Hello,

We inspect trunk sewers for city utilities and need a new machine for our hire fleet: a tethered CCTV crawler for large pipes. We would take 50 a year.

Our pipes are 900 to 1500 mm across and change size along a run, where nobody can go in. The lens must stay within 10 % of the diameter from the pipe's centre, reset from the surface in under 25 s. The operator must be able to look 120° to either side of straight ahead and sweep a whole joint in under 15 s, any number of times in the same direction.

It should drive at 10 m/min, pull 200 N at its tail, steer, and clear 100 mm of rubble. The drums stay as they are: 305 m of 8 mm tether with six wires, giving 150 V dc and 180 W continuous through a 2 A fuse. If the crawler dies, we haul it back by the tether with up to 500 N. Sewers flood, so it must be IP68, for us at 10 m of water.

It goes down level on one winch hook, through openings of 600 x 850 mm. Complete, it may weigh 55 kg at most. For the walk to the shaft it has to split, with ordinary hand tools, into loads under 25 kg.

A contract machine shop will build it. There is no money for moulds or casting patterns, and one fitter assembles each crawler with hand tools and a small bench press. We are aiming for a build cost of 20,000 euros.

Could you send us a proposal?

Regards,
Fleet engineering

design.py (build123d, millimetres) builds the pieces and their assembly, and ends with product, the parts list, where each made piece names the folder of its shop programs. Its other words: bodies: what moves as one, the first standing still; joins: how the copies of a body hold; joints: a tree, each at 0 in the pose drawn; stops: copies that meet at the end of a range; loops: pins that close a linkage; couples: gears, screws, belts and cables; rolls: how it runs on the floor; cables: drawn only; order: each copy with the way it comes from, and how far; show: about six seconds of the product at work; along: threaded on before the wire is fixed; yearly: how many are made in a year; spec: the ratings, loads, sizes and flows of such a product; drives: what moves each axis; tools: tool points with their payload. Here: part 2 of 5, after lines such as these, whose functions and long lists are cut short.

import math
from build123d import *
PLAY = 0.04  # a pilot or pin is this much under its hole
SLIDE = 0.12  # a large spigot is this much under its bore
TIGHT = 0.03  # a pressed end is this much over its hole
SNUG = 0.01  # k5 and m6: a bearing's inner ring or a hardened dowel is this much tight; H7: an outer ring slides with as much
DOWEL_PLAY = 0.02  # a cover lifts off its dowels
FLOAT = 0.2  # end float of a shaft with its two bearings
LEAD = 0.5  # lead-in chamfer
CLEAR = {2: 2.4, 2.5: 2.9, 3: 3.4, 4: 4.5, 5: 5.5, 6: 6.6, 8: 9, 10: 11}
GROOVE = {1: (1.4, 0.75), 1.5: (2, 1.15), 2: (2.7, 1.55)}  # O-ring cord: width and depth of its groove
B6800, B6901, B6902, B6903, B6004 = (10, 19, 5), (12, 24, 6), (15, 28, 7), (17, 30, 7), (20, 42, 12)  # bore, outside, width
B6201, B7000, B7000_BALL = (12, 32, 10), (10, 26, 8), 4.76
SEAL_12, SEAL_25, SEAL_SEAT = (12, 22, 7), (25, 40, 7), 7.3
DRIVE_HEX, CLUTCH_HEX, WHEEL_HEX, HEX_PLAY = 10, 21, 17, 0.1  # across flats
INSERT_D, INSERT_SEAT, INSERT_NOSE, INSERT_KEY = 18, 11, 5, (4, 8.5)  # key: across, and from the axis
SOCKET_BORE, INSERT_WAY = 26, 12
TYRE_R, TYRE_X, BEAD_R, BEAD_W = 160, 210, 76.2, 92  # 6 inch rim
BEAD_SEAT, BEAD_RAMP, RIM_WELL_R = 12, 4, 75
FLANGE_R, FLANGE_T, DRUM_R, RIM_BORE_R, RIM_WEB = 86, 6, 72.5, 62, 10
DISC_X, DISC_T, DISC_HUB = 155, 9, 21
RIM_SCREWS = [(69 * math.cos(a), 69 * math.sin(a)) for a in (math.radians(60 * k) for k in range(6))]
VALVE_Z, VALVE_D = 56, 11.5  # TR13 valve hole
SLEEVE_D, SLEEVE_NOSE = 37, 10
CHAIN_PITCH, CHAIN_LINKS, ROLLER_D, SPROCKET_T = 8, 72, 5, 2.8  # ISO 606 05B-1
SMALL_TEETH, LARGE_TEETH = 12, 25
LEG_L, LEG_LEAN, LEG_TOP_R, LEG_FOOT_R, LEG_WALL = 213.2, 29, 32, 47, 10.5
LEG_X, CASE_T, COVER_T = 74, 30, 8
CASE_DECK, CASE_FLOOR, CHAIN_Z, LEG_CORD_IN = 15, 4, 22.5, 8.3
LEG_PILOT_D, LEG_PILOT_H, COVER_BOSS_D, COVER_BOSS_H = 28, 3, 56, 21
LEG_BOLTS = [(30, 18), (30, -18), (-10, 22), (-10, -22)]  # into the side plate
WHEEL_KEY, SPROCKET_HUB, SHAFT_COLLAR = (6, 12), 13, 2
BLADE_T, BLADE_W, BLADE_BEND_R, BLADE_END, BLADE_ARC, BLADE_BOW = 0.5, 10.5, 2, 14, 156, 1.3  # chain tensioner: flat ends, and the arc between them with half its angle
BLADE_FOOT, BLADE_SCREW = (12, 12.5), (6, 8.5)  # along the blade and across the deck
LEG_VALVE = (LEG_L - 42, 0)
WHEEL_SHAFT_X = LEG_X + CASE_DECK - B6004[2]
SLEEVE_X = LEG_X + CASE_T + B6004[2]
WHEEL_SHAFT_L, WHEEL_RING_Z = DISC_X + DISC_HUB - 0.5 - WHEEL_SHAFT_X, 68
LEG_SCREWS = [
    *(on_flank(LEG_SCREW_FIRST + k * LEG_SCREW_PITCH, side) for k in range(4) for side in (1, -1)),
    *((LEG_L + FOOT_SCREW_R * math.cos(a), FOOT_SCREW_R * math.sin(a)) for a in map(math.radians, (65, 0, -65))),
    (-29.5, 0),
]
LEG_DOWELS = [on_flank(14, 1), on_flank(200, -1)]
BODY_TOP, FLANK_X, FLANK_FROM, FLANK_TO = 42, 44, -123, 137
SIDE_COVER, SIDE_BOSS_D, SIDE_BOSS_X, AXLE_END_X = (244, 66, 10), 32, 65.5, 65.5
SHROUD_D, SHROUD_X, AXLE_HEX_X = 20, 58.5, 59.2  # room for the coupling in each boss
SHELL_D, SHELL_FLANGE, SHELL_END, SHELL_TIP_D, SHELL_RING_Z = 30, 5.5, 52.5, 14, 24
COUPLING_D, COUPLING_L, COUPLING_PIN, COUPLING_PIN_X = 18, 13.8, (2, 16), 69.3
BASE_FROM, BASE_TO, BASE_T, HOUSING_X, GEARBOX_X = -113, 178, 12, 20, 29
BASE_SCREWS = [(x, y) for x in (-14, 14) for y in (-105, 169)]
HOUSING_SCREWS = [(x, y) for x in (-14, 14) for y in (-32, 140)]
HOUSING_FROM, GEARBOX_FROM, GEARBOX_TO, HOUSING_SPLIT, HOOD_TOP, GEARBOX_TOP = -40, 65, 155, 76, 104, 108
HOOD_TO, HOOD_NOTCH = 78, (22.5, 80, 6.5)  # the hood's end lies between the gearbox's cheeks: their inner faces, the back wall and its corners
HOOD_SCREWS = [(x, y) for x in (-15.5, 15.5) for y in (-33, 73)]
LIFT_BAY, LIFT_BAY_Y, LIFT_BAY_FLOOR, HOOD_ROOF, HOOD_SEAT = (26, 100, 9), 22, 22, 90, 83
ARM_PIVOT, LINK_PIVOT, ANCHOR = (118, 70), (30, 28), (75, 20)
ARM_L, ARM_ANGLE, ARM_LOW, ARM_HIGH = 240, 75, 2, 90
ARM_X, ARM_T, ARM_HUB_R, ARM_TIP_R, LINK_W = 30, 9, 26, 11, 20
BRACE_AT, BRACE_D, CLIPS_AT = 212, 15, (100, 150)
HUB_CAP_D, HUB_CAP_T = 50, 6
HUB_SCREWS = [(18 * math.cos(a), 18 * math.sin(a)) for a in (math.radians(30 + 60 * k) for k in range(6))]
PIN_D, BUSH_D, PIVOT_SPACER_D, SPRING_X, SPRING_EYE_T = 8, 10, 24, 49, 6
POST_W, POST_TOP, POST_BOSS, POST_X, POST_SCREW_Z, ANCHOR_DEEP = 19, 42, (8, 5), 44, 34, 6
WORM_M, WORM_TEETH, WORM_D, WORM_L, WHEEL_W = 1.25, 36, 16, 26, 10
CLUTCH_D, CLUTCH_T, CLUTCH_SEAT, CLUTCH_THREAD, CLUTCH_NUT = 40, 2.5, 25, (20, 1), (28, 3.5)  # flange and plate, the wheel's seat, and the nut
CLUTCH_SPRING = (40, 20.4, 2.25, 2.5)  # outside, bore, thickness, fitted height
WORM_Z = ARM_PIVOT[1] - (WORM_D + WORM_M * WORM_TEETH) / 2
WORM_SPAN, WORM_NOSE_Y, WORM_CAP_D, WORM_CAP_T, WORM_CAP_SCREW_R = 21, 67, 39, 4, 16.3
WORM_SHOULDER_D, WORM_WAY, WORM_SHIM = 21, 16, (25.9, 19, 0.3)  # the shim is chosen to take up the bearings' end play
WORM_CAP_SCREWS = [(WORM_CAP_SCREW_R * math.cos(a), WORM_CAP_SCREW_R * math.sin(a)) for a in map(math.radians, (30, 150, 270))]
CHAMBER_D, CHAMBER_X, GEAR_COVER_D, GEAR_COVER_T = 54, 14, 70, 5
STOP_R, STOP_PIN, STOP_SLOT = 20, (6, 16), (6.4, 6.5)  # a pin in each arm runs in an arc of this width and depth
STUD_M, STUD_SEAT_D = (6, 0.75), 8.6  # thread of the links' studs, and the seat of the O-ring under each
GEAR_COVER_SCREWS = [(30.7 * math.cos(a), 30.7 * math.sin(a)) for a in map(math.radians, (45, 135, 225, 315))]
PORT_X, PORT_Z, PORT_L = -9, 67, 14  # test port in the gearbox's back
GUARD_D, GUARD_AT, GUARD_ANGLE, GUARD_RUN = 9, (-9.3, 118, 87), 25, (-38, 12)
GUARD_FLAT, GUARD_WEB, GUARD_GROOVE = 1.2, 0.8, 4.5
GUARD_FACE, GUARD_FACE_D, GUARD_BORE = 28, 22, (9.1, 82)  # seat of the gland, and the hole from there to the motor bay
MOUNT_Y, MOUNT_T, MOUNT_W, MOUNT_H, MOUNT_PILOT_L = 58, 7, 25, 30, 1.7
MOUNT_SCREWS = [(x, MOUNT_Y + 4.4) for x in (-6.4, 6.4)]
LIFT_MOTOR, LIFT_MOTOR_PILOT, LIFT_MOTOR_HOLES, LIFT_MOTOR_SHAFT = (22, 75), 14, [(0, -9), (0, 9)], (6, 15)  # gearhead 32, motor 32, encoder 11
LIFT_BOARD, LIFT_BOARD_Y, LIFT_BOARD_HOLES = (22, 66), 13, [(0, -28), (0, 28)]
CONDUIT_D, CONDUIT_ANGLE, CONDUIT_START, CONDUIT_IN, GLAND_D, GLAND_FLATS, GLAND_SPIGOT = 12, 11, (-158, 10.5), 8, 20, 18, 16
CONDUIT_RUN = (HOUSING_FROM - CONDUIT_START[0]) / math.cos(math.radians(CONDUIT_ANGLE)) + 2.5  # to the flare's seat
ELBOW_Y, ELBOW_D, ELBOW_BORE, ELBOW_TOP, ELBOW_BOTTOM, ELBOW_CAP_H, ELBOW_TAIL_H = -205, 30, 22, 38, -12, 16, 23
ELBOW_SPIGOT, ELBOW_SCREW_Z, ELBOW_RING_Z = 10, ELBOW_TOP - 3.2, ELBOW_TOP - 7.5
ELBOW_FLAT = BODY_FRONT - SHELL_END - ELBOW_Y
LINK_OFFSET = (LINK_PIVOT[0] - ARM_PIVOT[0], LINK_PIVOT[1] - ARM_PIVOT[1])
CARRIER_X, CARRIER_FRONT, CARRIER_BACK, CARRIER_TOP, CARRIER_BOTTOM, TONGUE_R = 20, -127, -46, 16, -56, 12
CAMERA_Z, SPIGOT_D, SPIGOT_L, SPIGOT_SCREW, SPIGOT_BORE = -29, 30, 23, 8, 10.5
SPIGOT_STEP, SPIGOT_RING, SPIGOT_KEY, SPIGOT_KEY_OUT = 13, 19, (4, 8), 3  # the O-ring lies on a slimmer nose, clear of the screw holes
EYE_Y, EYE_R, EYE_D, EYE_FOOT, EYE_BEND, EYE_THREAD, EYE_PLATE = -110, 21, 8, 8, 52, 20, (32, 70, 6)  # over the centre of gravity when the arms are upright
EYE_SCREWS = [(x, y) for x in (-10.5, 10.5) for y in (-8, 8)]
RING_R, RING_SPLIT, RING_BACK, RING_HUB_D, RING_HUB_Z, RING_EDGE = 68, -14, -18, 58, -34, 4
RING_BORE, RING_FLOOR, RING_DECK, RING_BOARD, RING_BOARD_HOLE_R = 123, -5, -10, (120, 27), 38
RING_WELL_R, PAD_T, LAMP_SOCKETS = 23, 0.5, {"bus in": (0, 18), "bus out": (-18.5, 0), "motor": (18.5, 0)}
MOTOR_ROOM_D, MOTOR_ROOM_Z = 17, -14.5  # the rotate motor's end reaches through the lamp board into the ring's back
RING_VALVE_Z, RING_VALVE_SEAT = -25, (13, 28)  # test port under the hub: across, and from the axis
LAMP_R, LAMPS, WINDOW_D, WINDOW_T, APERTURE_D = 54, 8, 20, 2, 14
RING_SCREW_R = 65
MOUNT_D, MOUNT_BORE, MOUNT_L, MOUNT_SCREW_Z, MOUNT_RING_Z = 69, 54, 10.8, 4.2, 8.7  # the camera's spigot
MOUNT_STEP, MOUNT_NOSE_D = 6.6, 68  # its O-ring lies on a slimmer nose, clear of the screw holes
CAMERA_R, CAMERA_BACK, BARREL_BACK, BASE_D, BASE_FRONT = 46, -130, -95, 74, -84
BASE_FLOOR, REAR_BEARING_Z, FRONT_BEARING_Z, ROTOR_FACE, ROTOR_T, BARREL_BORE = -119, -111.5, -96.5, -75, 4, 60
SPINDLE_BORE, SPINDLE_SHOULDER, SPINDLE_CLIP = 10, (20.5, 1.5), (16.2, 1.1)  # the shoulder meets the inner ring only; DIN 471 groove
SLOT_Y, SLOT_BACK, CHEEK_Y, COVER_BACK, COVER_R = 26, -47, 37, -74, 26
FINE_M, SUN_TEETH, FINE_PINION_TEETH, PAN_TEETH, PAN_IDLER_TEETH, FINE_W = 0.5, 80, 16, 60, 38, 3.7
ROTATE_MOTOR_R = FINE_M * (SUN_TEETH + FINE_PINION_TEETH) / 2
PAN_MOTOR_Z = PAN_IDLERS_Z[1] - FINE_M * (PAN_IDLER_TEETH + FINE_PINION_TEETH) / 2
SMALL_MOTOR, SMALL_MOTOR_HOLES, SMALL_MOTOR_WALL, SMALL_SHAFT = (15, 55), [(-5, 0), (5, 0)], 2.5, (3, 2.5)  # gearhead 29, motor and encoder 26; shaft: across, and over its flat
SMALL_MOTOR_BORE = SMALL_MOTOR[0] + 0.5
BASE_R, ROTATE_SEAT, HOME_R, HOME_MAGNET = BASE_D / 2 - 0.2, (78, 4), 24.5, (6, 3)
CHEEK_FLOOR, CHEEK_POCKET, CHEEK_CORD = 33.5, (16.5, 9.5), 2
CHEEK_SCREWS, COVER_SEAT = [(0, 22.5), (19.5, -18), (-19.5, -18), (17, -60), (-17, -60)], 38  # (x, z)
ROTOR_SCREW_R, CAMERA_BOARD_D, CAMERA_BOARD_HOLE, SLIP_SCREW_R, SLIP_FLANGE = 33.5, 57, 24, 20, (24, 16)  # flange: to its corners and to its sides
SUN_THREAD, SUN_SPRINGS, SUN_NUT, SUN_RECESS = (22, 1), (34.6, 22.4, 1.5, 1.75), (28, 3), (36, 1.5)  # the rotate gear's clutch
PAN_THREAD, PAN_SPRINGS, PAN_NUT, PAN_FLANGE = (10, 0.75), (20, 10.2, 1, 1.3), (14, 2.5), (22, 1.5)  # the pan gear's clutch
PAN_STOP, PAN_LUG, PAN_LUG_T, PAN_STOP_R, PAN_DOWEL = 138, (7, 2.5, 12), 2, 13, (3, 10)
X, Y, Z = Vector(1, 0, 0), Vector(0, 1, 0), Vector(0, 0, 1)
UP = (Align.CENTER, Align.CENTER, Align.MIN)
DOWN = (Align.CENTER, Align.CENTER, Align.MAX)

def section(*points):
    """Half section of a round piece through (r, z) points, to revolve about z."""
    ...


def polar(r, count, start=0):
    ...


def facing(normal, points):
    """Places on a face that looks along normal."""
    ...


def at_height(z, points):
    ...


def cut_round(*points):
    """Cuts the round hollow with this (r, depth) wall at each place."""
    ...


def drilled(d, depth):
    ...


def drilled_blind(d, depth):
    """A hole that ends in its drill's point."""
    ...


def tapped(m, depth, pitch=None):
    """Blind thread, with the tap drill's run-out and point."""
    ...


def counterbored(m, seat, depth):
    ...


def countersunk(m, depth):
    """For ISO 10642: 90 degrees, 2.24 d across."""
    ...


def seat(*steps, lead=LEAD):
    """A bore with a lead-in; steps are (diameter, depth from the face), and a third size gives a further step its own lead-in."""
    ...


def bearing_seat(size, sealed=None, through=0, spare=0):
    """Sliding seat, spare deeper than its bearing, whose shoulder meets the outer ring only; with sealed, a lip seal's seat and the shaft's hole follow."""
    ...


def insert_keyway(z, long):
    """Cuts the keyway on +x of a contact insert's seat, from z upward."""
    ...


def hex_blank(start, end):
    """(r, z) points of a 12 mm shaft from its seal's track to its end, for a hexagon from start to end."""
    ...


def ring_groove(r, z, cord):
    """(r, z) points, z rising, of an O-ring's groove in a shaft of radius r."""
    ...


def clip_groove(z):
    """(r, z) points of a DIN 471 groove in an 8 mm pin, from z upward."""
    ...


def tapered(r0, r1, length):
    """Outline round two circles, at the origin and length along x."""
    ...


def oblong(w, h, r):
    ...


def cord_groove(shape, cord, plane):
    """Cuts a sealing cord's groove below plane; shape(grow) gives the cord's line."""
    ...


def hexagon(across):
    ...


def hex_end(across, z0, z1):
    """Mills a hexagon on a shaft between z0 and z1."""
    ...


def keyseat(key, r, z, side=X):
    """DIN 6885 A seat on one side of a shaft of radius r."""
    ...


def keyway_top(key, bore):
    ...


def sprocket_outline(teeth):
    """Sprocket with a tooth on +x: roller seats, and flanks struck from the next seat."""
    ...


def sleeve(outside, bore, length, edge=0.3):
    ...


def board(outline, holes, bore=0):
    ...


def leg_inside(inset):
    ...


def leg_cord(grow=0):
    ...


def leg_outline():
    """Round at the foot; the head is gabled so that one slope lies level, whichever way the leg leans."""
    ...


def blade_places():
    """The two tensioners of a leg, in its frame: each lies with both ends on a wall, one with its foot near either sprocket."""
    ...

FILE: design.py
def make_leg_case():
    """x runs down the leg, z outward from the side plate."""
    with BuildPart() as case:
        extrude(leg_outline(), CASE_T, dir=Z)
        chamfer(case.edges().group_by(Axis.Z)[0], 1)
        Cylinder((LEG_PILOT_D - PLAY) / 2, LEG_PILOT_H, align=DOWN)
        chamfer(case.edges().group_by(Axis.Z)[0], LEAD)
        extrude(Pos(0, 0, CASE_DECK) * leg_inside(LEG_WALL), CASE_T, dir=Z, mode=Mode.SUBTRACT)
        extrude(Pos(62, 0, CASE_FLOOR) * tapered(23, 30, 96), CASE_T, dir=Z, mode=Mode.SUBTRACT)  # grease well
        with Locations((0, 0, CASE_DECK)):
            bearing_seat(B6901, SEAL_12, CASE_DECK + LEG_PILOT_H, FLOAT)
        with facing(-Z, [(0, 0, -LEG_PILOT_H)]):
            drilled(COUPLING_D + 1, LEG_PILOT_H - 0.5)
        with Locations((LEG_L, 0, CASE_DECK)):
            bearing_seat(B6004, spare=FLOAT)
        with Locations(*[(place * Pos(BLADE_SCREW[0], 0, BLADE_SCREW[1])).position for place in blade_places()]):
            tapped(3, 6)
        cord_groove(leg_cord, 1.5, Plane.XY.offset(CASE_T))
        with Locations(*at_height(CASE_T, LEG_SCREWS)):
            tapped(3, 9)
        with Locations(*at_height(CASE_T, LEG_DOWELS)):
            seat((3, 6), lead=0.3)
        with facing(-Z, at_height(0, LEG_BOLTS)):
            tapped(5, 8.4)
    return case.part


def make_leg_cover():
    with BuildPart() as cover:
        extrude(leg_outline(), COVER_T, dir=Z)
        chamfer(cover.edges().group_by(Axis.Z)[-1], 1)
        with Locations((LEG_L, 0)):
            Cylinder(COVER_BOSS_D / 2, COVER_BOSS_H, align=UP)
        chamfer(cover.edges().group_by(Axis.Z)[-1], 2)
        with facing(-Z, [(0, 0, 0)]):
            bearing_seat(B6901)
        with facing(-Z, [(LEG_L, 0, 0)]):
            bearing_seat(B6004, SEAL_25, COVER_BOSS_H)
        with facing(-Z, at_height(0, LEG_DOWELS)):
            seat((3 + DOWEL_PLAY, 4.5), lead=0.3)
        with Locations(*at_height(COVER_T, LEG_SCREWS)):
            drilled(CLEAR[3], COVER_T)
        with Locations((*LEG_VALVE, COVER_T)):
            drilled(8, COVER_T)  # M8 x 1, for the leak test and for grease
    return cover.part


BLADE_EDGE, BLADE_R = BLADE_BEND_R + BLADE_T, BLADE_ARC / 2 / math.radians(BLADE_BOW)


def make_chain_tensioner():
    """A bowed spring blade between a strand and the wall, as it lies on a new chain: x runs along it, y up from the deck, z toward the chain."""
    knee = Vector(BLADE_END, 0)
    centre = knee - Y * BLADE_R
    on_bow = lambda angle, z, run=0: centre + Vector(run, BLADE_R + z).rotate(Axis.Z, -angle)
    with BuildPart() as blade:
        with BuildSketch(Plane.XZ.offset(-BLADE_EDGE)):
            with BuildLine():
                Polyline(on_bow(0, BLADE_T), (0, BLADE_T), (0, 0), knee)
                for z in (0, BLADE_T):
                    ThreePointArc(*[on_bow(k * BLADE_BOW, z) for k in range(3)])
                Polyline(*[on_bow(2 * BLADE_BOW, z, run) for z, run in ((0, 0), (0, BLADE_END), (BLADE_T, BLADE_END), (BLADE_T, 0))])
            make_face()
        extrude(amount=-BLADE_W)
        with BuildSketch(Plane.YZ):
            with Locations((BLADE_EDGE, BLADE_EDGE)):
                Circle(BLADE_EDGE)
                Circle(BLADE_BEND_R, mode=Mode.SUBTRACT)
            Rectangle(BLADE_EDGE, BLADE_EDGE, align=Align.MIN, mode=Mode.INTERSECT)
            with Locations((0, BLADE_EDGE)):
                Rectangle(BLADE_T, BLADE_FOOT[1] - BLADE_EDGE, align=Align.MIN)
        extrude(amount=BLADE_FOOT[0])
        with facing(Y, [(BLADE_SCREW[0], BLADE_T, BLADE_SCREW[1])]):
            drilled(CLEAR[3], BLADE_T)
    return blade.part


def coupling_blank():
    with BuildPart() as coupling:
        Cylinder(COUPLING_D / 2, COUPLING_L, align=UP)
        chamfer(coupling.edges().filter_by(GeomType.CIRCLE), LEAD)
        with facing(-Z, [(0, 0, 0)]):
            seat((DRIVE_HEX + HEX_PLAY, COUPLING_L), lead=1.2)
    return coupling.part


def make_drive_coupling():
    """Pinned loosely on the sprocket shaft; its flared mouth takes the axle while a wheel is turned by hand."""
    with BuildPart() as coupling:
        add(coupling_blank())
        extrude(hexagon(DRIVE_HEX + HEX_PLAY), COUPLING_L, dir=Z, mode=Mode.SUBTRACT)
        with facing(Y, [(0, COUPLING_D / 2, COUPLING_PIN_X - AXLE_HEX_X)]):
            drilled(COUPLING_PIN[0], COUPLING_D)
    return coupling.part


SPROCKET_HEX_Z = (AXLE_END_X + 0.5 - LEG_X, AXLE_HEX_X + COUPLING_L - LEG_X)


def hub_corners(builder, r, z):
    """Where a hub of radius r meets both sides of its sprocket at z."""
    return [e for e in builder.edges().filter_by(GeomType.CIRCLE) if e.is_closed and abs(e.radius - r) < 0.01 and abs(e.arc_center.Z - z) < SPROCKET_T]


def sprocket_shaft_blank():
    """z as in the leg case."""
    r, end = (B6901[0] + SNUG) / 2, CASE_T + B6901[2]
    with BuildPart() as shaft:
        revolve(section((0, SPROCKET_HEX_Z[0]), *hex_blank(*SPROCKET_HEX_Z[::-1])[::-1], (r, CASE_DECK), (7.5, CASE_DECK), (7.5, CASE_T), (r, CASE_T), (r, end - LEAD), (r - LEAD, end), (0, end)), Axis.Z)
        extrude(Pos(0, 0, CHAIN_Z - SPROCKET_T / 2) * sprocket_outline(SMALL_TEETH), SPROCKET_T, dir=Z)
        fillet(hub_corners(shaft, 7.5, CHAIN_Z), 0.6)
    return shaft.part


def make_sprocket_shaft():
    with BuildPart() as shaft:
        add(sprocket_shaft_blank())
        hex_end(DRIVE_HEX, *SPROCKET_HEX_Z)
        with facing(Y, [(0, DRIVE_HEX / 2, COUPLING_PIN_X - LEG_X)]):
            drilled(COUPLING_PIN[0] + 0.5, DRIVE_HEX)
    return shaft.part


def make_wheel_sprocket():
    teeth_z = CHAIN_Z - SPROCKET_T / 2 - CASE_DECK - SHAFT_COLLAR
    with BuildPart() as sprocket:
        revolve(section((0, 0), (15.5, 0), (16, 0.5), (16, SPROCKET_HUB - 1), (13.5, SPROCKET_HUB - 1), (13.5, SPROCKET_HUB), (0, SPROCKET_HUB)), Axis.Z)
        extrude(Pos(0, 0, teeth_z) * Rot(0, 0, 180 / LARGE_TEETH) * sprocket_outline(LARGE_TEETH), SPROCKET_T, dir=Z)
        fillet(hub_corners(sprocket, 16, teeth_z + SPROCKET_T / 2), 0.6)
        with facing(-Z, [(0, 0, 0)]):
            seat((B6004[0], SPROCKET_HUB))
        Box(keyway_top(WHEEL_KEY, B6004[0]), WHEEL_KEY[0], SPROCKET_HUB, align=(Align.MIN, Align.CENTER, Align.MIN), mode=Mode.SUBTRACT)
    return sprocket.part


WHEEL_KEY_Z = B6004[2] + SHAFT_COLLAR + SPROCKET_HUB / 2


def wheel_shaft_blank():
    r, slim, width, step = (B6004[0] + SNUG) / 2, (B6004[0] - PLAY) / 2, B6004[2], SLEEVE_X - WHEEL_SHAFT_X
    with BuildPart() as shaft:
        revolve(section((0, 0), (r - LEAD, 0), (r, LEAD), (r, width), (12.5, width), (12.5, width + SHAFT_COLLAR), (r, width + SHAFT_COLLAR), (r, step), (slim, step),
                        *ring_groove(slim, WHEEL_RING_Z, 1.5), (slim, WHEEL_SHAFT_L - 1), (slim - 1, WHEEL_SHAFT_L), (0, WHEEL_SHAFT_L)), Axis.Z)
        with Locations((0, 0, WHEEL_SHAFT_L)):
            tapped(8, 19)
    return shaft.part


def make_wheel_shaft():
    with BuildPart() as shaft:
        add(wheel_shaft_blank())
        hex_end(WHEEL_HEX, DISC_X - 1 - WHEEL_SHAFT_X, WHEEL_SHAFT_L)
        keyseat(WHEEL_KEY, B6004[0] / 2, WHEEL_KEY_Z)
    return shaft.part


def make_hub_sleeve():
    bore, nose, r, long = B6004[0] / 2, SEAL_25[0] / 2, SLEEVE_D / 2, DISC_X - SLEEVE_X
    with BuildPart() as hub:
        revolve(section((bore + LEAD, 0), (nose - 1.1, 0), (nose, 2.5), (nose, SLEEVE_NOSE), (r - 1, SLEEVE_NOSE), (r, SLEEVE_NOSE + 1), (r, long - LEAD), (r - LEAD, long), (bore, long), (bore, LEAD)), Axis.Z)
    return hub.part


def make_wheel_disc():
    """The wheel's inner half: a flat face with a raised middle, a pilot for the rim and the hub."""
    pilot = RIM_BORE_R - PLAY / 2
    with BuildPart() as disc:
        revolve(section((0, 0), (46, 0), (49, DISC_T - FLANGE_T), (FLANGE_R - 2, DISC_T - FLANGE_T), (FLANGE_R, DISC_T - FLANGE_T + 2), (FLANGE_R, DISC_T - 1), (FLANGE_R - 1, DISC_T), (pilot, DISC_T),
                        (pilot, DISC_T + 1.5), (pilot - LEAD, DISC_T + 2), (22, DISC_T + 2), (20, DISC_HUB), (0, DISC_HUB)), Axis.Z)
        extrude(hexagon(WHEEL_HEX + HEX_PLAY), DISC_HUB, dir=Z, mode=Mode.SUBTRACT)
        with facing(-Z, at_height(DISC_T - FLANGE_T, RIM_SCREWS)):
            countersunk(5, FLANGE_T)
    return disc.part


def make_wheel_rim():
    """The outer half of a split rim: the beads slide on over a ramp and a shallow well, and sit on two short seats."""
    long, far = BEAD_W + FLANGE_T, BEAD_W - BEAD_SEAT
    with BuildPart() as rim:
        revolve(section((RIM_BORE_R + LEAD, 0), (RIM_WELL_R, 0), (BEAD_R, BEAD_RAMP), (BEAD_R, BEAD_SEAT), (RIM_WELL_R, BEAD_SEAT + BEAD_RAMP), (RIM_WELL_R, far - BEAD_RAMP), (BEAD_R, far),
                        (BEAD_R, BEAD_W), (FLANGE_R - 1, BEAD_W), (FLANGE_R, BEAD_W + 1), (FLANGE_R, long - 3), (FLANGE_R - 3, long),
                        (DRUM_R + 3, long), (DRUM_R, long - 3), (DRUM_R, RIM_WEB), (RIM_BORE_R, RIM_WEB), (RIM_BORE_R, LEAD)), Axis.Z)
        with facing(-Z, at_height(0, RIM_SCREWS)):
            drilled(5, RIM_WEB)
        with facing(Y, [(0, RIM_WELL_R, VALVE_Z)]):
            drilled(VALVE_D, 6)
    return rim.part


# ==== Lift
CONDUIT_WAY = Y.rotate(Axis.X, CONDUIT_ANGLE)
STUD_NECK, STUD_L = GROOVE[1.5][1], HOUSING_X - LIFT_BAY[0] / 2
WORM_BEARINGS_Y = (ARM_PIVOT[0] - WORM_SPAN - B7000[2], ARM_PIVOT[0] + WORM_SPAN)
WORM_CAP_NOSE = WORM_BEARINGS_Y[1] + B7000[2] + WORM_SHIM[2] - GEARBOX_TO


def on_conduit(run):
    return Vector(0, *CONDUIT_START) + CONDUIT_WAY * run


GUARD_WAY = Y.rotate(Axis.X, GUARD_ANGLE)


def on_guard(run):
    return Vector(GUARD_AT) + GUARD_WAY * run


def lift_bay(grow=0):
    wide, long, r = LIFT_BAY
    return Pos(0, LIFT_BAY_Y) * oblong(wide + 2 * grow, long + 2 * grow, r + grow)


def hood_cord(grow=0):
    return lift_bay(2.5 + grow)


def stop_slot():
    """The arc, seen from the left, in whose ends an arm's pin stops the lift."""
    spare = math.degrees((STOP_SLOT[0] - STOP_PIN[0]) / 2 / STOP_R)
    with BuildSketch() as slot:
        SlotArc(Edge.make_circle(STOP_R, start_angle=180 - ARM_HIGH + spare, end_angle=180 - ARM_LOW - spare), STOP_SLOT[0])
    return slot.sketch


def make_lift_base():
    with BuildPart() as base:
        extrude(Pos(0, (BASE_FROM + BASE_TO) / 2) * oblong(2 * HOUSING_X, BASE_TO - BASE_FROM, 3), BASE_T, dir=Z)
        with Locations(*at_height(BASE_T, BASE_SCREWS)):
            counterbored(5, 7, BASE_T)
        with facing(-Z, at_height(0, HOUSING_SCREWS)):
            counterbored(5, 7, BASE_T)
    return base.part


def make_lift_housing():
    """A slim motor bay in front, the worm gearbox behind."""
    pivot_y, pivot_z = ARM_PIVOT
    with BuildPart() as housing:
        with BuildSketch(Plane.YZ) as gearbox:
            with Locations((GEARBOX_FROM, BASE_T)):
                Rectangle(GEARBOX_TO - GEARBOX_FROM, GEARBOX_TOP - BASE_T, align=Align.MIN)
            fillet(gearbox.vertices().group_by(Axis.Y)[-1].sort_by(Axis.X)[-1], 24)
            fillet(gearbox.vertices().group_by(Axis.Y)[-1].sort_by(Axis.X)[0], 8)
        extrude(amount=GEARBOX_X, both=True)
        with Locations((0, HOUSING_FROM, BASE_T)):
            Box(2 * HOUSING_X, GEARBOX_FROM - HOUSING_FROM, HOUSING_SPLIT - BASE_T, align=(Align.CENTER, Align.MIN, Align.MIN))
        chamfer(housing.edges().filter_by(Axis.Z).group_by(Axis.Y)[0], 1.5)
        extrude(Pos(0, 0, HOUSING_SPLIT) * oblong(2 * HOOD_NOTCH[0], 2 * HOOD_NOTCH[1], HOOD_NOTCH[2]), GEARBOX_TOP, dir=Z, mode=Mode.SUBTRACT)
        extrude(Pos(0, 0, LIFT_BAY_FLOOR) * lift_bay(), HOUSING_SPLIT, dir=Z, mode=Mode.SUBTRACT)
        with Locations(*at_height(HOUSING_SPLIT, HOOD_SCREWS)):
            tapped(3, 6)
        with Locations(*at_height(LIFT_BAY_FLOOR, MOUNT_SCREWS)):
            tapped(3, 6)
        with facing(-Z, at_height(BASE_T, HOUSING_SCREWS)):
            tapped(5, 8.4)
        with facing(X, [(GEARBOX_X, *ARM_PIVOT)]):
            seat((GEAR_COVER_D, GEAR_COVER_T), (CHAMBER_D, GEARBOX_X + CHAMBER_X, 1))
        with facing(X, [(-CHAMBER_X, *ARM_PIVOT)]):
            bearing_seat(B6901, SEAL_12, GEARBOX_X - CHAMBER_X, FLOAT)
        extrude(Plane.YZ.offset(-GEARBOX_X) * Pos(*ARM_PIVOT) * stop_slot(), STOP_SLOT[1], dir=X, mode=Mode.SUBTRACT)
        with facing(X, [(GEARBOX_X - GEAR_COVER_T, pivot_y + y, pivot_z + z) for y, z in GEAR_COVER_SCREWS]):
            tapped(3, 6)
        with facing(Y, [(0, GEARBOX_TO, WORM_Z)]):
            seat((B7000[1] + SNUG, GEARBOX_TO - WORM_BEARINGS_Y[0]), (WORM_SHOULDER_D, GEARBOX_TO - WORM_BEARINGS_Y[0] + 1), (WORM_WAY, GEARBOX_TO - WORM_NOSE_Y))
        with facing(Y, [(x, GEARBOX_TO, WORM_Z + z) for x, z in WORM_CAP_SCREWS]):
            tapped(3, 7)
        with facing(Y, [(PORT_X, GEARBOX_TO, PORT_Z)]):
            drilled(8, PORT_L)  # test valve M8 x 1
        with facing(GUARD_WAY, [on_guard(GUARD_FACE)]):
            Cylinder(GUARD_FACE_D / 2, GUARD_FACE_D, align=UP, mode=Mode.SUBTRACT)
            tapped(12, 6.5, 1.5)  # gland M12 x 1.5
            drilled_blind(*GUARD_BORE)
        with facing(-CONDUIT_WAY, [on_conduit(CONDUIT_RUN - 5)]):
            cut_round((GLAND_D / 2 + 0.25, 0), (GLAND_D / 2 + 0.25, 5), (GLAND_SPIGOT / 2, 5), (GLAND_SPIGOT / 2, 22))
        for s in (1, -1):
            with facing(X * s, [(s * HOUSING_X, *LINK_PIVOT)]):
                cut_round((STUD_SEAT_D / 2, 0), (STUD_SEAT_D / 2, STUD_NECK), (STUD_M[0] / 2, STUD_NECK), (STUD_M[0] / 2, STUD_L))
            with facing(X * s, [(s * GEARBOX_X, *ANCHOR)]):
                seat((PIN_D, ANCHOR_DEEP + 1))
            with facing(X * s, [(s * GEARBOX_X, ANCHOR[0], POST_SCREW_Z)]):
                tapped(6, 10)
    return housing.part


def make_cable_guard():
    """The flat faces the clutch; the groove opens against the chamber's floor."""
    with BuildPart() as guard:
        with BuildSketch():
            Circle(GUARD_D / 2)
            with Locations((GUARD_FLAT, 0)):
                Rectangle(GUARD_D, GUARD_D, align=(Align.MIN, Align.CENTER), mode=Mode.SUBTRACT)
            with Locations((GUARD_FLAT - GUARD_WEB, 0)):
                Rectangle(GUARD_D, GUARD_GROOVE, align=(Align.MAX, Align.CENTER), mode=Mode.SUBTRACT)
        extrude(amount=GUARD_RUN[1] - GUARD_RUN[0])
    return guard.part


def make_lift_hood():
    """Lid of the motor bay, with the lift's board in it; placed as the housing."""
    with BuildPart() as hood:
        with BuildSketch(Plane.YZ) as side:
            Polygon((HOUSING_FROM, HOUSING_SPLIT), (HOOD_TO, HOUSING_SPLIT), (HOOD_TO, HOOD_TOP), (HOUSING_FROM + 18, HOOD_TOP), (HOUSING_FROM, HOUSING_SPLIT + 3), align=None)
            fillet(side.vertices().group_by(Axis.Y)[-1].sort_by(Axis.X)[0], 20)
        extrude(amount=HOUSING_X, both=True)
        extrude(Pos(0, 0, HOUSING_SPLIT) * lift_bay(), HOOD_ROOF - HOUSING_SPLIT, dir=Z, mode=Mode.SUBTRACT)
        cord_groove(hood_cord, 1.5, Plane((0, 0, HOUSING_SPLIT), x_dir=-X, z_dir=-Z))
        with Locations(*at_height(HOOD_TOP, HOOD_SCREWS)):
            counterbored(3, HOOD_TOP - HOOD_SEAT, HOOD_TOP - HOUSING_SPLIT)
        with facing(-Z, [(x, LIFT_BOARD_Y + y, HOOD_ROOF) for x, y in LIFT_BOARD_HOLES]):
            tapped(3, 6.5)
    return hood.part


def make_lift_board():
    return board(oblong(*LIFT_BOARD, 5), LIFT_BOARD_HOLES)


def make_lift_motor_mount():
    """The motor's axis is z, its face lies on z = 0, y is up."""
    foot = LIFT_BAY_FLOOR - WORM_Z
    with BuildPart() as mount:
        with Locations((0, foot)):
            Box(MOUNT_W, MOUNT_H, MOUNT_T, align=(Align.CENTER, Align.MIN, Align.MIN))
        with facing(-Z, [(0, 0, 0)]):
            seat((LIFT_MOTOR_PILOT, MOUNT_PILOT_L), (CLEAR[LIFT_MOTOR_SHAFT[0]], MOUNT_T), lead=0.3)
        with Locations(*at_height(MOUNT_T, LIFT_MOTOR_HOLES)):
            drilled(CLEAR[2], MOUNT_T)
        with facing(Y, [(x, foot + MOUNT_H, y - MOUNT_Y) for x, y in MOUNT_SCREWS]):
            drilled(CLEAR[3], MOUNT_H)
    return mount.part


WORM_NOSE, WORM_SOCKET = WORM_NOSE_Y - ARM_PIVOT[0], (8.2, 4.1, 6)
WORM_ROOT, WORM_TIP, WORM_LEAD = WORM_D / 2 - 1.25 * WORM_M, WORM_D / 2 + WORM_M, math.pi * WORM_M
WORM_GAP = WORM_LEAD / 2 + 0.06 - 2.5 * WORM_M * math.tan(math.radians(20))  # width of the groove at its root

def worm_blank():
    """z runs backward from the middle of the thread; the front journal slides into its bearing. The two angular-contact bearings lie face to face."""
    r, front, slim, end, half = (B7000[0] + SNUG) / 2, (B7000[0] - SNUG) / 2, B7000[0] / 2 - 0.2, WORM_SPAN + B7000[2], WORM_L / 2
    neck = WORM_ROOT - 0.1
    with BuildPart() as blank:
        revolve(section((0, WORM_NOSE), (slim, WORM_NOSE), (slim, -end - 0.2), (front, -end), (front, -WORM_SPAN), (neck, -WORM_SPAN), (neck, -half), (WORM_TIP, 1 - half), (WORM_TIP, half - 1),
                        (neck, half), (neck, WORM_SPAN), (r, WORM_SPAN), (r, end - LEAD), (r - LEAD, end), (0, end)), Axis.Z)
    return blank.part


def make_worm():
    """Single start, right-handed; the groove's middle lies on +x at z = 0."""
    flare = (WORM_TIP + 0.2 - WORM_ROOT) * math.tan(math.radians(20))
    gap = section((WORM_ROOT, -WORM_GAP / 2), (WORM_TIP + 0.2, -WORM_GAP / 2 - flare), (WORM_TIP + 0.2, WORM_GAP / 2 + flare), (WORM_ROOT, WORM_GAP / 2))
    turn = Solid.sweep(gap, Wire([Edge.make_helix(WORM_LEAD, WORM_LEAD, WORM_D / 2)]), is_frenet=True)
    with BuildPart() as worm:
        add(worm_blank())
        for k in range(-4, 4):
            add(Pos(0, 0, k * WORM_LEAD) * turn, mode=Mode.SUBTRACT)
        with BuildSketch(Plane.XY.offset(WORM_NOSE)):
            SlotOverall(*WORM_SOCKET[:2])
        extrude(amount=WORM_SOCKET[2], mode=Mode.SUBTRACT)
    return worm.part


# The worm wheel lies between the shaft's flange and a sprung plate, and slips at 28 N m. That limits the worm's thrust to 1250 N in a knock or a hoist by the eye.
LIFT_SHAFT_X, PLATE_Z, NUT_Z = ARM_X + ARM_T, WHEEL_W / 2, WHEEL_W / 2 + CLUTCH_T + CLUTCH_SPRING[3]
CLUTCH_HEX_Z, CLUTCH_THREAD_Z = (PLATE_Z - 0.2, PLATE_Z + CLUTCH_T - 0.2), (NUT_Z - 1.1, CHAMBER_X - 0.5)


def lift_shaft_blank():
    r, flange, seat_r, thread, back = (B6901[0] + SNUG) / 2, CLUTCH_D / 2, (CLUTCH_SEAT - PLAY) / 2, CLUTCH_THREAD[0] / 2, -PLATE_Z - CLUTCH_T
    (_, step), (start, end) = CLUTCH_HEX_Z, CLUTCH_THREAD_Z
    with BuildPart() as shaft:
        revolve(section((0, -LIFT_SHAFT_X), *hex_blank(-ARM_X, -LIFT_SHAFT_X)[::-1], (r, -CHAMBER_X), (7.5, -CHAMBER_X), (7.5, back), (flange, back), (flange, -PLATE_Z), (seat_r, -PLATE_Z), (seat_r, step),
                        (thread - 0.8, step), (thread - 0.8, start), (thread, start), (thread, end - LEAD), (thread - LEAD, end), (7.5, end), (7.5, CHAMBER_X), (r, CHAMBER_X),
                        *hex_blank(ARM_X, LIFT_SHAFT_X), (0, LIFT_SHAFT_X)), Axis.Z)
        for s in (1, -1):
            with facing(Z * s, [(0, 0, s * LIFT_SHAFT_X)]):
                tapped(5, 11)
    return shaft.part


def make_lift_shaft():
    """The arms are pressed onto its hexagons."""
    with BuildPart() as shaft:
        add(lift_shaft_blank())
        hex_end(DRIVE_HEX + TIGHT, ARM_X, LIFT_SHAFT_X)
        hex_end(DRIVE_HEX + TIGHT, -LIFT_SHAFT_X, -ARM_X)
        hex_end(CLUTCH_HEX, *CLUTCH_HEX_Z)
    return shaft.part


def make_clutch_plate():
    with BuildPart() as plate:
        Cylinder(CLUTCH_D / 2, CLUTCH_T, align=UP)
        extrude(hexagon(CLUTCH_HEX + HEX_PLAY), CLUTCH_T, dir=Z, mode=Mode.SUBTRACT)
    return plate.part


def make_gear_cover():
    """z = 0 is the face that carries the bearing."""
    spigot, r, long = (CHAMBER_D - SLIDE) / 2, GEAR_COVER_D / 2 - 0.1, GEARBOX_X - CHAMBER_X
    with BuildPart() as cover:
        revolve(section((0, 0), (spigot - 1, 0), (spigot, 1), *ring_groove(spigot, 6.5, 1.5), (spigot, long - GEAR_COVER_T), (r, long - GEAR_COVER_T), (r, long), (0, long)), Axis.Z)
        with facing(-Z, [(0, 0, 0)]):
            bearing_seat(B6901, SEAL_12, long)
        with Locations(*at_height(long, GEAR_COVER_SCREWS)):
            countersunk(3, GEAR_COVER_T)
        extrude(Pos(0, 0, long) * stop_slot(), STOP_SLOT[1], dir=-Z, mode=Mode.SUBTRACT)
    return cover.part


def make_worm_cap():
    """z = 0 lies on the gearbox's back; the spigot holds the rear bearing's outer ring through the shim."""
    spigot, nose, r, recess = (B7000[1] - PLAY) / 2, WORM_CAP_NOSE, WORM_CAP_D / 2, WORM_SHOULDER_D / 2
    with BuildPart() as cap:
        revolve(section((0, nose + 1), (recess, nose + 1), (recess, nose), (spigot - LEAD, nose), (spigot, nose + LEAD), *ring_groove(spigot, -4, 1.5), (spigot, 0), (r, 0),
                        (r, WORM_CAP_T - LEAD), (r - LEAD, WORM_CAP_T), (0, WORM_CAP_T)), Axis.Z)
        with Locations(*at_height(WORM_CAP_T, WORM_CAP_SCREWS)):
            drilled(CLEAR[3], WORM_CAP_T)
    return cap.part


def make_lift_arm():
    """x runs up the arm, z outward."""
    with BuildPart() as arm:
        extrude(tapered(ARM_HUB_R, ARM_TIP_R, ARM_L), ARM_T, dir=Z)
        chamfer(arm.edges().group_by(Axis.Z)[0] + arm.edges().group_by(Axis.Z)[-1], 0.8)
        extrude(hexagon(DRIVE_HEX), ARM_T, dir=Z, mode=Mode.SUBTRACT)
        with facing(-Z, [(ARM_L, 0, 0)]):
            seat((BUSH_D, ARM_T))
        with facing(-Z, [(STOP_R, 0, 0)]):
            seat((STOP_PIN[0] + SNUG - TIGHT, ARM_T), lead=0.3)
        with Locations(*at_height(ARM_T, HUB_SCREWS)):
            drilled(3, ARM_T)
        with Locations((BRACE_AT, 0, ARM_T)):
            countersunk(4, ARM_T)
        with facing(-Z, [(x, 0, 0) for x in CLIPS_AT]):
            tapped(3, 6)  # for the cable's clips
    return arm.part


def make_hub_cap():
    with BuildPart() as cap:
        Cylinder(HUB_CAP_D / 2, HUB_CAP_T, align=UP)
        chamfer(cap.edges().group_by(Axis.Z)[-1], 1.5)
        with Locations((0, 0, HUB_CAP_T)):
            countersunk(5, HUB_CAP_T)
        with Locations(*at_height(HUB_CAP_T, HUB_SCREWS)):
            countersunk(3, HUB_CAP_T)
    return cap.part


def make_lift_link():
    with BuildPart() as link:
        extrude(tapered(LINK_W / 2, LINK_W / 2, ARM_L), ARM_T, dir=Z)
        chamfer(link.edges().group_by(Axis.Z)[0] + link.edges().group_by(Axis.Z)[-1], 0.8)
        with facing(-Z, [(0, 0, 0), (ARM_L, 0, 0)]):
            seat((BUSH_D, ARM_T))
    return link.part


def make_arm_brace():
    with BuildPart() as brace:
        Cylinder(BRACE_D / 2, 2 * ARM_X)
        chamfer(brace.edges().filter_by(GeomType.CIRCLE), LEAD)
        for s in (1, -1):
            with facing(Z * s, [(0, 0, s * ARM_X)]):
                tapped(4, 8.5)
    return brace.part


LINK_CLIP_X, SPRING_CLIP_X = ARM_X + ARM_T + 0.1, SPRING_X + SPRING_EYE_T / 2 + 0.1
PIN_R, CLIP_END = (PIN_D - PLAY) / 2, 1.9
STUD_COLLAR, STUD_FLATS = ARM_X - 1.1 - HOUSING_X, 17


def pin_end(z):
    """(r, z) points from a clip's groove at z to the pin's end."""
    return [*clip_groove(z), (PIN_R, z + CLIP_END - 0.4), (PIN_R - 0.4, z + CLIP_END), (0, z + CLIP_END)]


def pivot_pin(clip_x):
    with BuildPart() as pin:
        revolve(section(*[(r, -z) for r, z in reversed(pin_end(clip_x))], *pin_end(clip_x)), Axis.Z)
    return pin.part


def make_top_pin():
    return pivot_pin(SPRING_CLIP_X)


def make_link_pin():
    return pivot_pin(LINK_CLIP_X)


def link_stud_blank():
    """z = 0 lies on the housing's side."""
    r, neck = STUD_M[0] / 2, STUD_M[0] / 2 - 0.5
    with BuildPart() as stud:
        revolve(section((0, -STUD_L), (neck, -STUD_L), (r, 0.5 - STUD_L), (r, -STUD_NECK), (neck, -STUD_NECK), (neck, 0), (LINK_W / 2, 0), (LINK_W / 2, STUD_COLLAR), (PIN_R, STUD_COLLAR),
                        *pin_end(LINK_CLIP_X - HOUSING_X)), Axis.Z)
    return stud.part


def make_link_stud():
    with BuildPart() as stud:
        add(link_stud_blank())
        with Locations(*[(s * (STUD_FLATS + LINK_W) / 2, 0, STUD_COLLAR) for s in (1, -1)]):
            Box(LINK_W, LINK_W, 5, align=DOWN, mode=Mode.SUBTRACT)  # spanner flats
    return stud.part


def make_anchor_pin():
    """z = 0 lies on the spring post's outer face."""
    r, slim, root, tip = (PIN_D + TIGHT) / 2, PIN_R, GEARBOX_X - POST_X, GEARBOX_X - ANCHOR_DEEP - POST_X
    collar = SPRING_X - SPRING_EYE_T / 2 - 0.1 - POST_X
    with BuildPart() as pin:
        revolve(section((0, tip), (slim - LEAD, tip), (slim, tip + LEAD), (slim, root + 1), (r, root + 1.2), (r, 0), (6, 0), (6, collar), (PIN_R, collar), *pin_end(SPRING_CLIP_X - POST_X)), Axis.Z)
    return pin.part


def make_spring_post():
    """The anchor's axis is z, y is up."""
    thick = POST_X - GEARBOX_X
    with BuildPart() as post:
        extrude(Pos(0, (POST_TOP + BASE_T) / 2 - ANCHOR[1]) * oblong(POST_W, POST_TOP - BASE_T, 5), thick, dir=Z)
        chamfer(post.edges().group_by(Axis.Z)[-1], 0.8)
        with facing(Y, [(0, POST_TOP - ANCHOR[1], thick / 2)]):
            Cylinder(POST_BOSS[0] / 2, POST_BOSS[1], align=UP)
        chamfer(post.edges().group_by(Axis.Y)[-1], 0.8)
        with Locations((0, 0, thick)):
            seat((PIN_D, thick))
        with Locations((0, POST_SCREW_Z - ANCHOR[1], thick)):
            counterbored(6, 7, thick)
    return post.part


def make_pivot_spacer():
    return sleeve(PIVOT_SPACER_D, PIN_D + 0.1, ARM_X - 1.1 - CARRIER_X, LEAD)


def make_spring_spacer():
    return sleeve(13, PIN_D + 0.1, SPRING_X - SPRING_EYE_T / 2 - 0.1 - LINK_CLIP_X)


CARRIER_SOCKET = SPIGOT_L + 0.2


def make_carrier():
    """Stays level on the arms and links; the origin is the arms' top pin."""
    with BuildPart() as carrier:
        with BuildSketch(Plane.YZ) as side:
            Polygon((CARRIER_FRONT, CARRIER_BOTTOM), (CARRIER_BACK, CARRIER_BOTTOM), (CARRIER_BACK, -TONGUE_R), (TONGUE_R, -TONGUE_R), (TONGUE_R, CARRIER_TOP), (CARRIER_FRONT, CARRIER_TOP), align=None)
            fillet(side.vertices().group_by(Axis.X)[-1], TONGUE_R - 1)
            fillet(side.vertices().group_by(Axis.X)[1], 6.5)
            fillet(side.vertices().group_by(Axis.X)[0], 3)
        extrude(amount=CARRIER_X, both=True)
        chamfer(carrier.edges().group_by(Axis.X)[0] + carrier.edges().group_by(Axis.X)[-1], 1)
        with facing(X, [(CARRIER_X, 0, 0), (CARRIER_X, *LINK_OFFSET)]):
            seat((PIN_D, 2 * CARRIER_X))
        with facing(-Y, [(0, CARRIER_FRONT, CAMERA_Z)]):
            seat((SPIGOT_D, SPIGOT_STEP + 0.5), (SOCKET_BORE, CARRIER_SOCKET, 1), (INSERT_D, CARRIER_SOCKET + INSERT_SEAT), (SPIGOT_BORE, CARRIER_BACK - CARRIER_FRONT))
        with facing(-Y, [(INSERT_KEY[1], CARRIER_FRONT + CARRIER_SOCKET, CAMERA_Z)]):
            drilled_blind(INSERT_KEY[0], INSERT_SEAT)
        with BuildSketch(Plane.XZ.offset(-CARRIER_FRONT)):  # for the head's key pin
            with Locations((0, CAMERA_Z + SPIGOT_D / 2)):
                SlotCenterToCenter(2 * SPIGOT_KEY_OUT, SPIGOT_KEY[0] + 0.1, rotation=90)
        extrude(amount=-SPIGOT_SCREW - SPIGOT_KEY[0] / 2 - 0.5, mode=Mode.SUBTRACT)
        with facing(Y, [(0, CARRIER_BACK, CAMERA_Z)]):
            drilled(12, 11)  # gland M12 x 1.5
        for s in (1, -1):
            with facing(X * s, [(s * CARRIER_X, CARRIER_FRONT + SPIGOT_SCREW, CAMERA_Z)]):
                countersunk(5, 6)
        with Locations(*[(x, EYE_Y, CARRIER_TOP) for x in (-EYE_R, EYE_R)]):
            drilled(16, 9)  # room for the eye's lower nuts, open at the carrier's sides
        with Locations(*[(y, EYE_Y + x, CARRIER_TOP) for x, y in EYE_SCREWS]):  # the eye lies across
            tapped(4, 11.5)
    return carrier.part


def make_eye_plate():
    wide, long, thick = EYE_PLATE
    with BuildPart() as plate:
        extrude(oblong(wide, long, 3), thick, dir=Z)
        with Locations((0, -EYE_R, thick), (0, EYE_R, thick)):
            drilled(CLEAR[8], thick)
        with Locations(*at_height(thick, EYE_SCREWS)):
            countersunk(4, thick)
    return plate.part


def make_lifting_eye():
    """A rod bent to a U and threaded M8 at both ends, which lie on z = 0. The lift is driven right up for a hoist; a dead crawler draws its arms up to 80 degrees and hangs on clutch and worm."""
    straight = EYE_BEND - EYE_FOOT
    with BuildPart() as eye:
        with BuildLine(Plane.YZ):
            Line((-EYE_R, 0), (-EYE_R, straight))
            ThreePointArc((-EYE_R, straight), (0, straight + EYE_R), (EYE_R, straight))
            Line((EYE_R, straight), (EYE_R, 0))
        with BuildSketch():
            with Locations((0, -EYE_R)):
                Circle(EYE_D / 2)
        sweep()
    return eye.part


def elbow_blank():
    """z = 0 is the tractor's axis."""
    with BuildPart() as elbow:
        with Locations((0, 0, ELBOW_BOTTOM)):
            Cylinder(ELBOW_D / 2, ELBOW_TOP - ELBOW_BOTTOM, align=UP)
        fillet(elbow.edges().group_by(Axis.Z)[0], 10)
        with Locations((0, 0, ELBOW_TOP)):
            seat((ELBOW_BORE, ELBOW_TOP + 4))
        with Locations((0, 0, ELBOW_RING_Z)):
            Cylinder(ELBOW_BORE / 2 + GROOVE[1.5][1], GROOVE[1.5][0], mode=Mode.SUBTRACT)
    return elbow.part


def make_elbow():
    with BuildPart() as elbow:
        add(elbow_blank())
        with Locations((0, ELBOW_FLAT, ELBOW_BOTTOM)):
            Box(ELBOW_D, ELBOW_D, SHELL_D / 2 + 1 - ELBOW_BOTTOM, align=(Align.CENTER, Align.MIN, Align.MIN), mode=Mode.SUBTRACT)
        with facing(Y, [(0, ELBOW_FLAT, 0)]):
            drilled(SHELL_TIP_D, 6)
        with facing(-X, [(-ELBOW_D / 2, 0, ELBOW_SCREW_Z)]):
            drilled(3, ELBOW_D / 2)
    return elbow.part


ELBOW_CAP_AT = Vector(0, ELBOW_Y, ELBOW_TOP - BODY_TOP)


def make_elbow_cap():
    """Black head of the elbow, with a tail that takes the conduit."""
    tail = CONDUIT_START[0] - ELBOW_Y
    with BuildPart() as cap:
        with BuildSketch() as top:
            Circle(ELBOW_D / 2)
            with Locations((0, tail / 2)):
                Rectangle(22, tail)
            fillet([v for v in top.vertices() if 1 < v.Y < ELBOW_D / 2], 6.5)
            fillet(top.vertices().group_by(Axis.Y)[-1], 2)
        extrude(amount=ELBOW_TAIL_H)
        with Locations((0, 20, ELBOW_CAP_H)):
            Box(2 * ELBOW_D, 2 * ELBOW_D, ELBOW_D, align=(Align.CENTER, Align.MAX, Align.MIN), mode=Mode.SUBTRACT)
        Cylinder((ELBOW_BORE - PLAY) / 2, ELBOW_SPIGOT, align=DOWN)
        chamfer(cap.edges().group_by(Axis.Z)[0], LEAD)
        with facing(-Z, [(0, 0, -ELBOW_SPIGOT)]):
            drilled(18, ELBOW_SPIGOT + ELBOW_CAP_H - 3)
        with facing(CONDUIT_WAY, [on_conduit(3) - ELBOW_CAP_AT]):
            cut_round((CONDUIT_D / 2 + 0.05, 0), (CONDUIT_D / 2 + 0.05, CONDUIT_IN + 3), (4, CONDUIT_IN + 3), (4, 46))
    return cap.part


def make_conduit():
    with BuildPart() as tube:
        Cylinder(CONDUIT_D / 2, CONDUIT_IN + CONDUIT_RUN, align=UP)
        Cylinder(CONDUIT_D / 2 - 1.5, CONDUIT_IN + CONDUIT_RUN, align=UP, mode=Mode.SUBTRACT)
    return tube.part


def flare_blank():
    """z = 0 is its shoulder in the housing."""
    spigot, r, bore = (GLAND_SPIGOT - SLIDE) / 2, GLAND_D / 2, CONDUIT_D / 2 + 0.05
    with BuildPart() as flare:
        revolve(section((bore, -20), (bore + 0.8, -20), (r, -6), (r, 0), (spigot, 0), (spigot, 6.5), (spigot - LEAD, 7), (5, 7), (5, 0), (bore, 0)), Axis.Z)
    return flare.part


def make_conduit_flare():
    with BuildPart() as flare:
        add(flare_blank())
        hex_end(GLAND_FLATS, -GLAND_D, 0)
    return flare.part


# ==== Light ring
RING_SCREWS = polar(RING_SCREW_R, LAMPS, 180 / LAMPS)
RING_BOARD_HOLES = polar(RING_BOARD_HOLE_R, 4, 180 / LAMPS)
RING_SEAL_Z, SPIGOT_SEAL_Z = (RING_SPLIT + RING_DECK) / 2 - 0.2, RING_HUB_Z - SPIGOT_RING
MOUNT_WAYS = [X.rotate(Axis.Z, 45 + 90 * k) for k in range(4)]  # the camera's four screws lie on the wet side of its O-ring


def keyhole(bore):
    """A bore round the slip ring, with a slot for the rotate motor."""
    with BuildSketch() as hole:
        Circle(bore / 2)
        with Locations((0, -ROTATE_MOTOR_R / 2)):
            SlotCenterToCenter(ROTATE_MOTOR_R, MOTOR_ROOM_D, rotation=90)
        fillet([v for v in hole.vertices() if abs(abs(v.X) - MOTOR_ROOM_D / 2) < 0.01 and -bore / 2 < v.Y < 0], 1)
    return hole.sketch


def ring_front_blank():
    boss, nose = (MOUNT_D - PLAY) / 2, (MOUNT_NOSE_D - PLAY) / 2
    with BuildPart() as ring:
        revolve(section((RING_BORE / 2 + LEAD, RING_SPLIT), (RING_R, RING_SPLIT), (RING_R, 0), (boss, 0), (boss, MOUNT_STEP - 0.5), (nose, MOUNT_STEP),
                        *ring_groove(nose, MOUNT_RING_Z, 1.5), (nose, MOUNT_L - LEAD), (nose - LEAD, MOUNT_L), (MOUNT_BORE / 2, MOUNT_L), (MOUNT_BORE / 2, RING_FLOOR), (RING_BORE / 2, RING_FLOOR),
                        (RING_BORE / 2, RING_SPLIT + LEAD)), Axis.Z)
        fillet(ring.edges().filter_by(GeomType.CIRCLE).group_by(SortBy.RADIUS)[-1].sort_by(Axis.Z)[-1], RING_EDGE)
    return ring.part


def make_ring_front():
    with BuildPart() as ring:
        add(ring_front_blank())
        with Locations((0, -ROTATE_MOTOR_R, MOUNT_L)):
            drilled(SMALL_MOTOR_BORE, MOUNT_L - RING_FLOOR)
        with PolarLocations(LAMP_R, LAMPS):
            seat((WINDOW_D, WINDOW_T + LEAD), (APERTURE_D, -RING_FLOOR))
        with facing(-Z, at_height(RING_SPLIT, RING_SCREWS)):
            tapped(3, 6)
        for out in MOUNT_WAYS:
            with facing(out, [out * MOUNT_D / 2 + Z * MOUNT_SCREW_Z]):
                tapped(3, 4.6)
    return ring.part


def ring_back_blank():
    deck, spigot, nose, end, step = (RING_BORE - PLAY) / 2, (SPIGOT_D - PLAY) / 2, (SOCKET_BORE - PLAY) / 2, RING_HUB_Z - SPIGOT_L, RING_HUB_Z - SPIGOT_STEP
    with BuildPart() as back:
        revolve(section((INSERT_D / 2, end), (nose - 0.7, end), (nose, end + 0.7), *ring_groove(nose, SPIGOT_SEAL_Z, 1.5), (nose, step), (spigot - 1, step), (spigot, step + 1), (spigot, RING_HUB_Z),
                        (RING_HUB_D / 2 - 2, RING_HUB_Z), (RING_HUB_D / 2, RING_HUB_Z + 2), (RING_HUB_D / 2, RING_BACK), (RING_R - 0.3, RING_BACK), (RING_R, RING_BACK + 0.3), (RING_R, RING_SPLIT), (deck, RING_SPLIT),
                        *ring_groove(deck, RING_SEAL_Z, 1.5), (deck, RING_DECK - LEAD), (deck - LEAD, RING_DECK), (RING_WELL_R, RING_DECK), (RING_WELL_R, RING_HUB_Z + 4), (SPIGOT_BORE / 2, RING_HUB_Z + 4),
                        (SPIGOT_BORE / 2, end + INSERT_SEAT), (INSERT_D / 2, end + INSERT_SEAT)), Axis.Z)
    return back.part


def make_ring_back():
    """Its spigot is the head's plug: a pin on top keys it in the carrier before the contacts meet."""
    with BuildPart() as back:
        add(ring_back_blank())
        insert_keyway(RING_HUB_Z - SPIGOT_L, INSERT_SEAT)
        with Locations((0, -ROTATE_MOTOR_R, RING_DECK)):
            drilled(MOTOR_ROOM_D, RING_DECK - MOTOR_ROOM_Z)
        with Locations(*at_height(RING_SPLIT, RING_SCREWS)):
            drilled(CLEAR[3], RING_SPLIT - RING_BACK)
        with Locations(*at_height(RING_DECK, RING_BOARD_HOLES)):
            tapped(3, 5)
        for s in (1, -1):
            with facing(X * s, [(s * SPIGOT_D / 2, 0, RING_HUB_Z - SPIGOT_SCREW)]):
                tapped(5, 6.3)
        with facing(Y, [(0, SPIGOT_D / 2, RING_HUB_Z - SPIGOT_SCREW)]):
            drilled(SPIGOT_KEY[0], SPIGOT_KEY[1] - SPIGOT_KEY_OUT)
        with facing(-Y, [(0, -RING_VALVE_SEAT[1], RING_VALVE_Z)]):
            Cylinder(RING_VALVE_SEAT[0] / 2, 2, align=UP, mode=Mode.SUBTRACT)
            drilled(8, 8)  # M8 x 1
    return back.part


def make_lamp_board():
    return board(Face(Wire.make_circle(RING_BOARD[0] / 2), [keyhole(RING_BOARD[1]).face().outer_wire()]), RING_BOARD_HOLES)


# ==== Camera
ROTOR_SCREWS, SLIP_SCREWS = polar(ROTOR_SCREW_R, 4, 45), polar(SLIP_SCREW_R, 3, 90)
CAMERA_BOARD_HOLES = [(-CAMERA_BOARD_HOLE, 0), (CAMERA_BOARD_HOLE, 0)]
TOP_CHEEK = Plane((0, 0, 0), x_dir=-Z, z_dir=Y)  # x runs backward, z up the pan axis
LOW_CHEEK = Plane((0, 0, 0), x_dir=-Z, z_dir=-Y)
CHEEK_HOLES = [(-z, x) for x, z in CHEEK_SCREWS]
TRUNNION_SEAL_Y, PAN_GEAR_Y, SUN_Z = SLOT_Y + 1.1, CHEEK_FLOOR + 0.3, ROTOR_FACE - ROTOR_T - FINE_W
PAN_NUT_Y, SUN_NUT_Z = PAN_GEAR_Y + FINE_W + PAN_SPRINGS[3], SUN_Z - SUN_SPRINGS[3]
SUN_THREAD_Z = FRONT_BEARING_Z + B6903[2] + SPINDLE_SHOULDER[1]
LUG_FLANK = math.acos((PAN_LUG[0] - PAN_LUG[1]) / PAN_LUG[2]) - math.acos((PAN_LUG[0] + PAN_DOWEL[0] / 2) / PAN_STOP_R)  # from the lug's middle to a dowel that it touches
PAN_STOPS = [(PAN_STOP_R * math.cos(a), s * PAN_STOP_R * math.sin(a)) for s in (1, -1) for a in [math.radians(180 - PAN_STOP) - LUG_FLANK]]


def cheek_pocket(grow=0):
    return tapered(CHEEK_POCKET[0] + grow, CHEEK_POCKET[1] + grow, -PAN_MOTOR_Z)


def cheek_cord(grow=0):
    return cheek_pocket(CHEEK_CORD + grow)


def camera_base_blank():
    r, bearing, shoulder, recess, floor, step = BASE_R, (B6903[1] + SNUG) / 2, B6903[1] / 2 - 2, SUN_RECESS[0] / 2, BASE_FRONT - SUN_RECESS[1], CAMERA_BACK + MOUNT_STEP + 0.2
    with BuildPart() as base:
        revolve(section((MOUNT_D / 2 + LEAD, CAMERA_BACK), (r, CAMERA_BACK), (r, BASE_FRONT - 1), (r - 1, BASE_FRONT), (recess, BASE_FRONT), (recess, floor),
                        (bearing + LEAD, floor), (bearing, floor - LEAD), (bearing, FRONT_BEARING_Z), (shoulder, FRONT_BEARING_Z), (shoulder, REAR_BEARING_Z + B6903[2]),
                        (bearing, REAR_BEARING_Z + B6903[2]), (bearing, BASE_FLOOR), (MOUNT_NOSE_D / 2, BASE_FLOOR), (MOUNT_NOSE_D / 2, step + 0.8), (MOUNT_D / 2, step),
                        (MOUNT_D / 2, CAMERA_BACK + LEAD)), Axis.Z)
    return base.part


def make_camera_base():
    """The fixed part: sits on the ring's spigot, and carries the rotate bearings, motor and slip ring, and the magnet that marks upright."""
    with BuildPart() as base:
        add(camera_base_blank())
        with facing(-Z, [(0, -ROTATE_MOTOR_R, BASE_FLOOR)]):
            cut_round((SMALL_MOTOR_BORE / 2, 0), (SMALL_MOTOR_BORE / 2, BASE_FRONT - SMALL_MOTOR_WALL - BASE_FLOOR), (2.5, BASE_FRONT - SMALL_MOTOR_WALL - BASE_FLOOR), (2.5, BASE_FRONT - BASE_FLOOR))
        with Locations(*[(x, -ROTATE_MOTOR_R, BASE_FRONT) for x, _ in SMALL_MOTOR_HOLES]):
            countersunk(2, SMALL_MOTOR_WALL)
        with facing(-Z, at_height(BASE_FLOOR, SLIP_SCREWS)):
            tapped(3, 6.5)
        with Locations((0, HOME_R, BASE_FRONT)):
            drilled(HOME_MAGNET[0] + 0.1, HOME_MAGNET[1])
        for out in MOUNT_WAYS:
            with facing(out, [out * BASE_R + Z * (CAMERA_BACK + MOUNT_SCREW_Z)]):
                countersunk(3, 4)
    return base.part
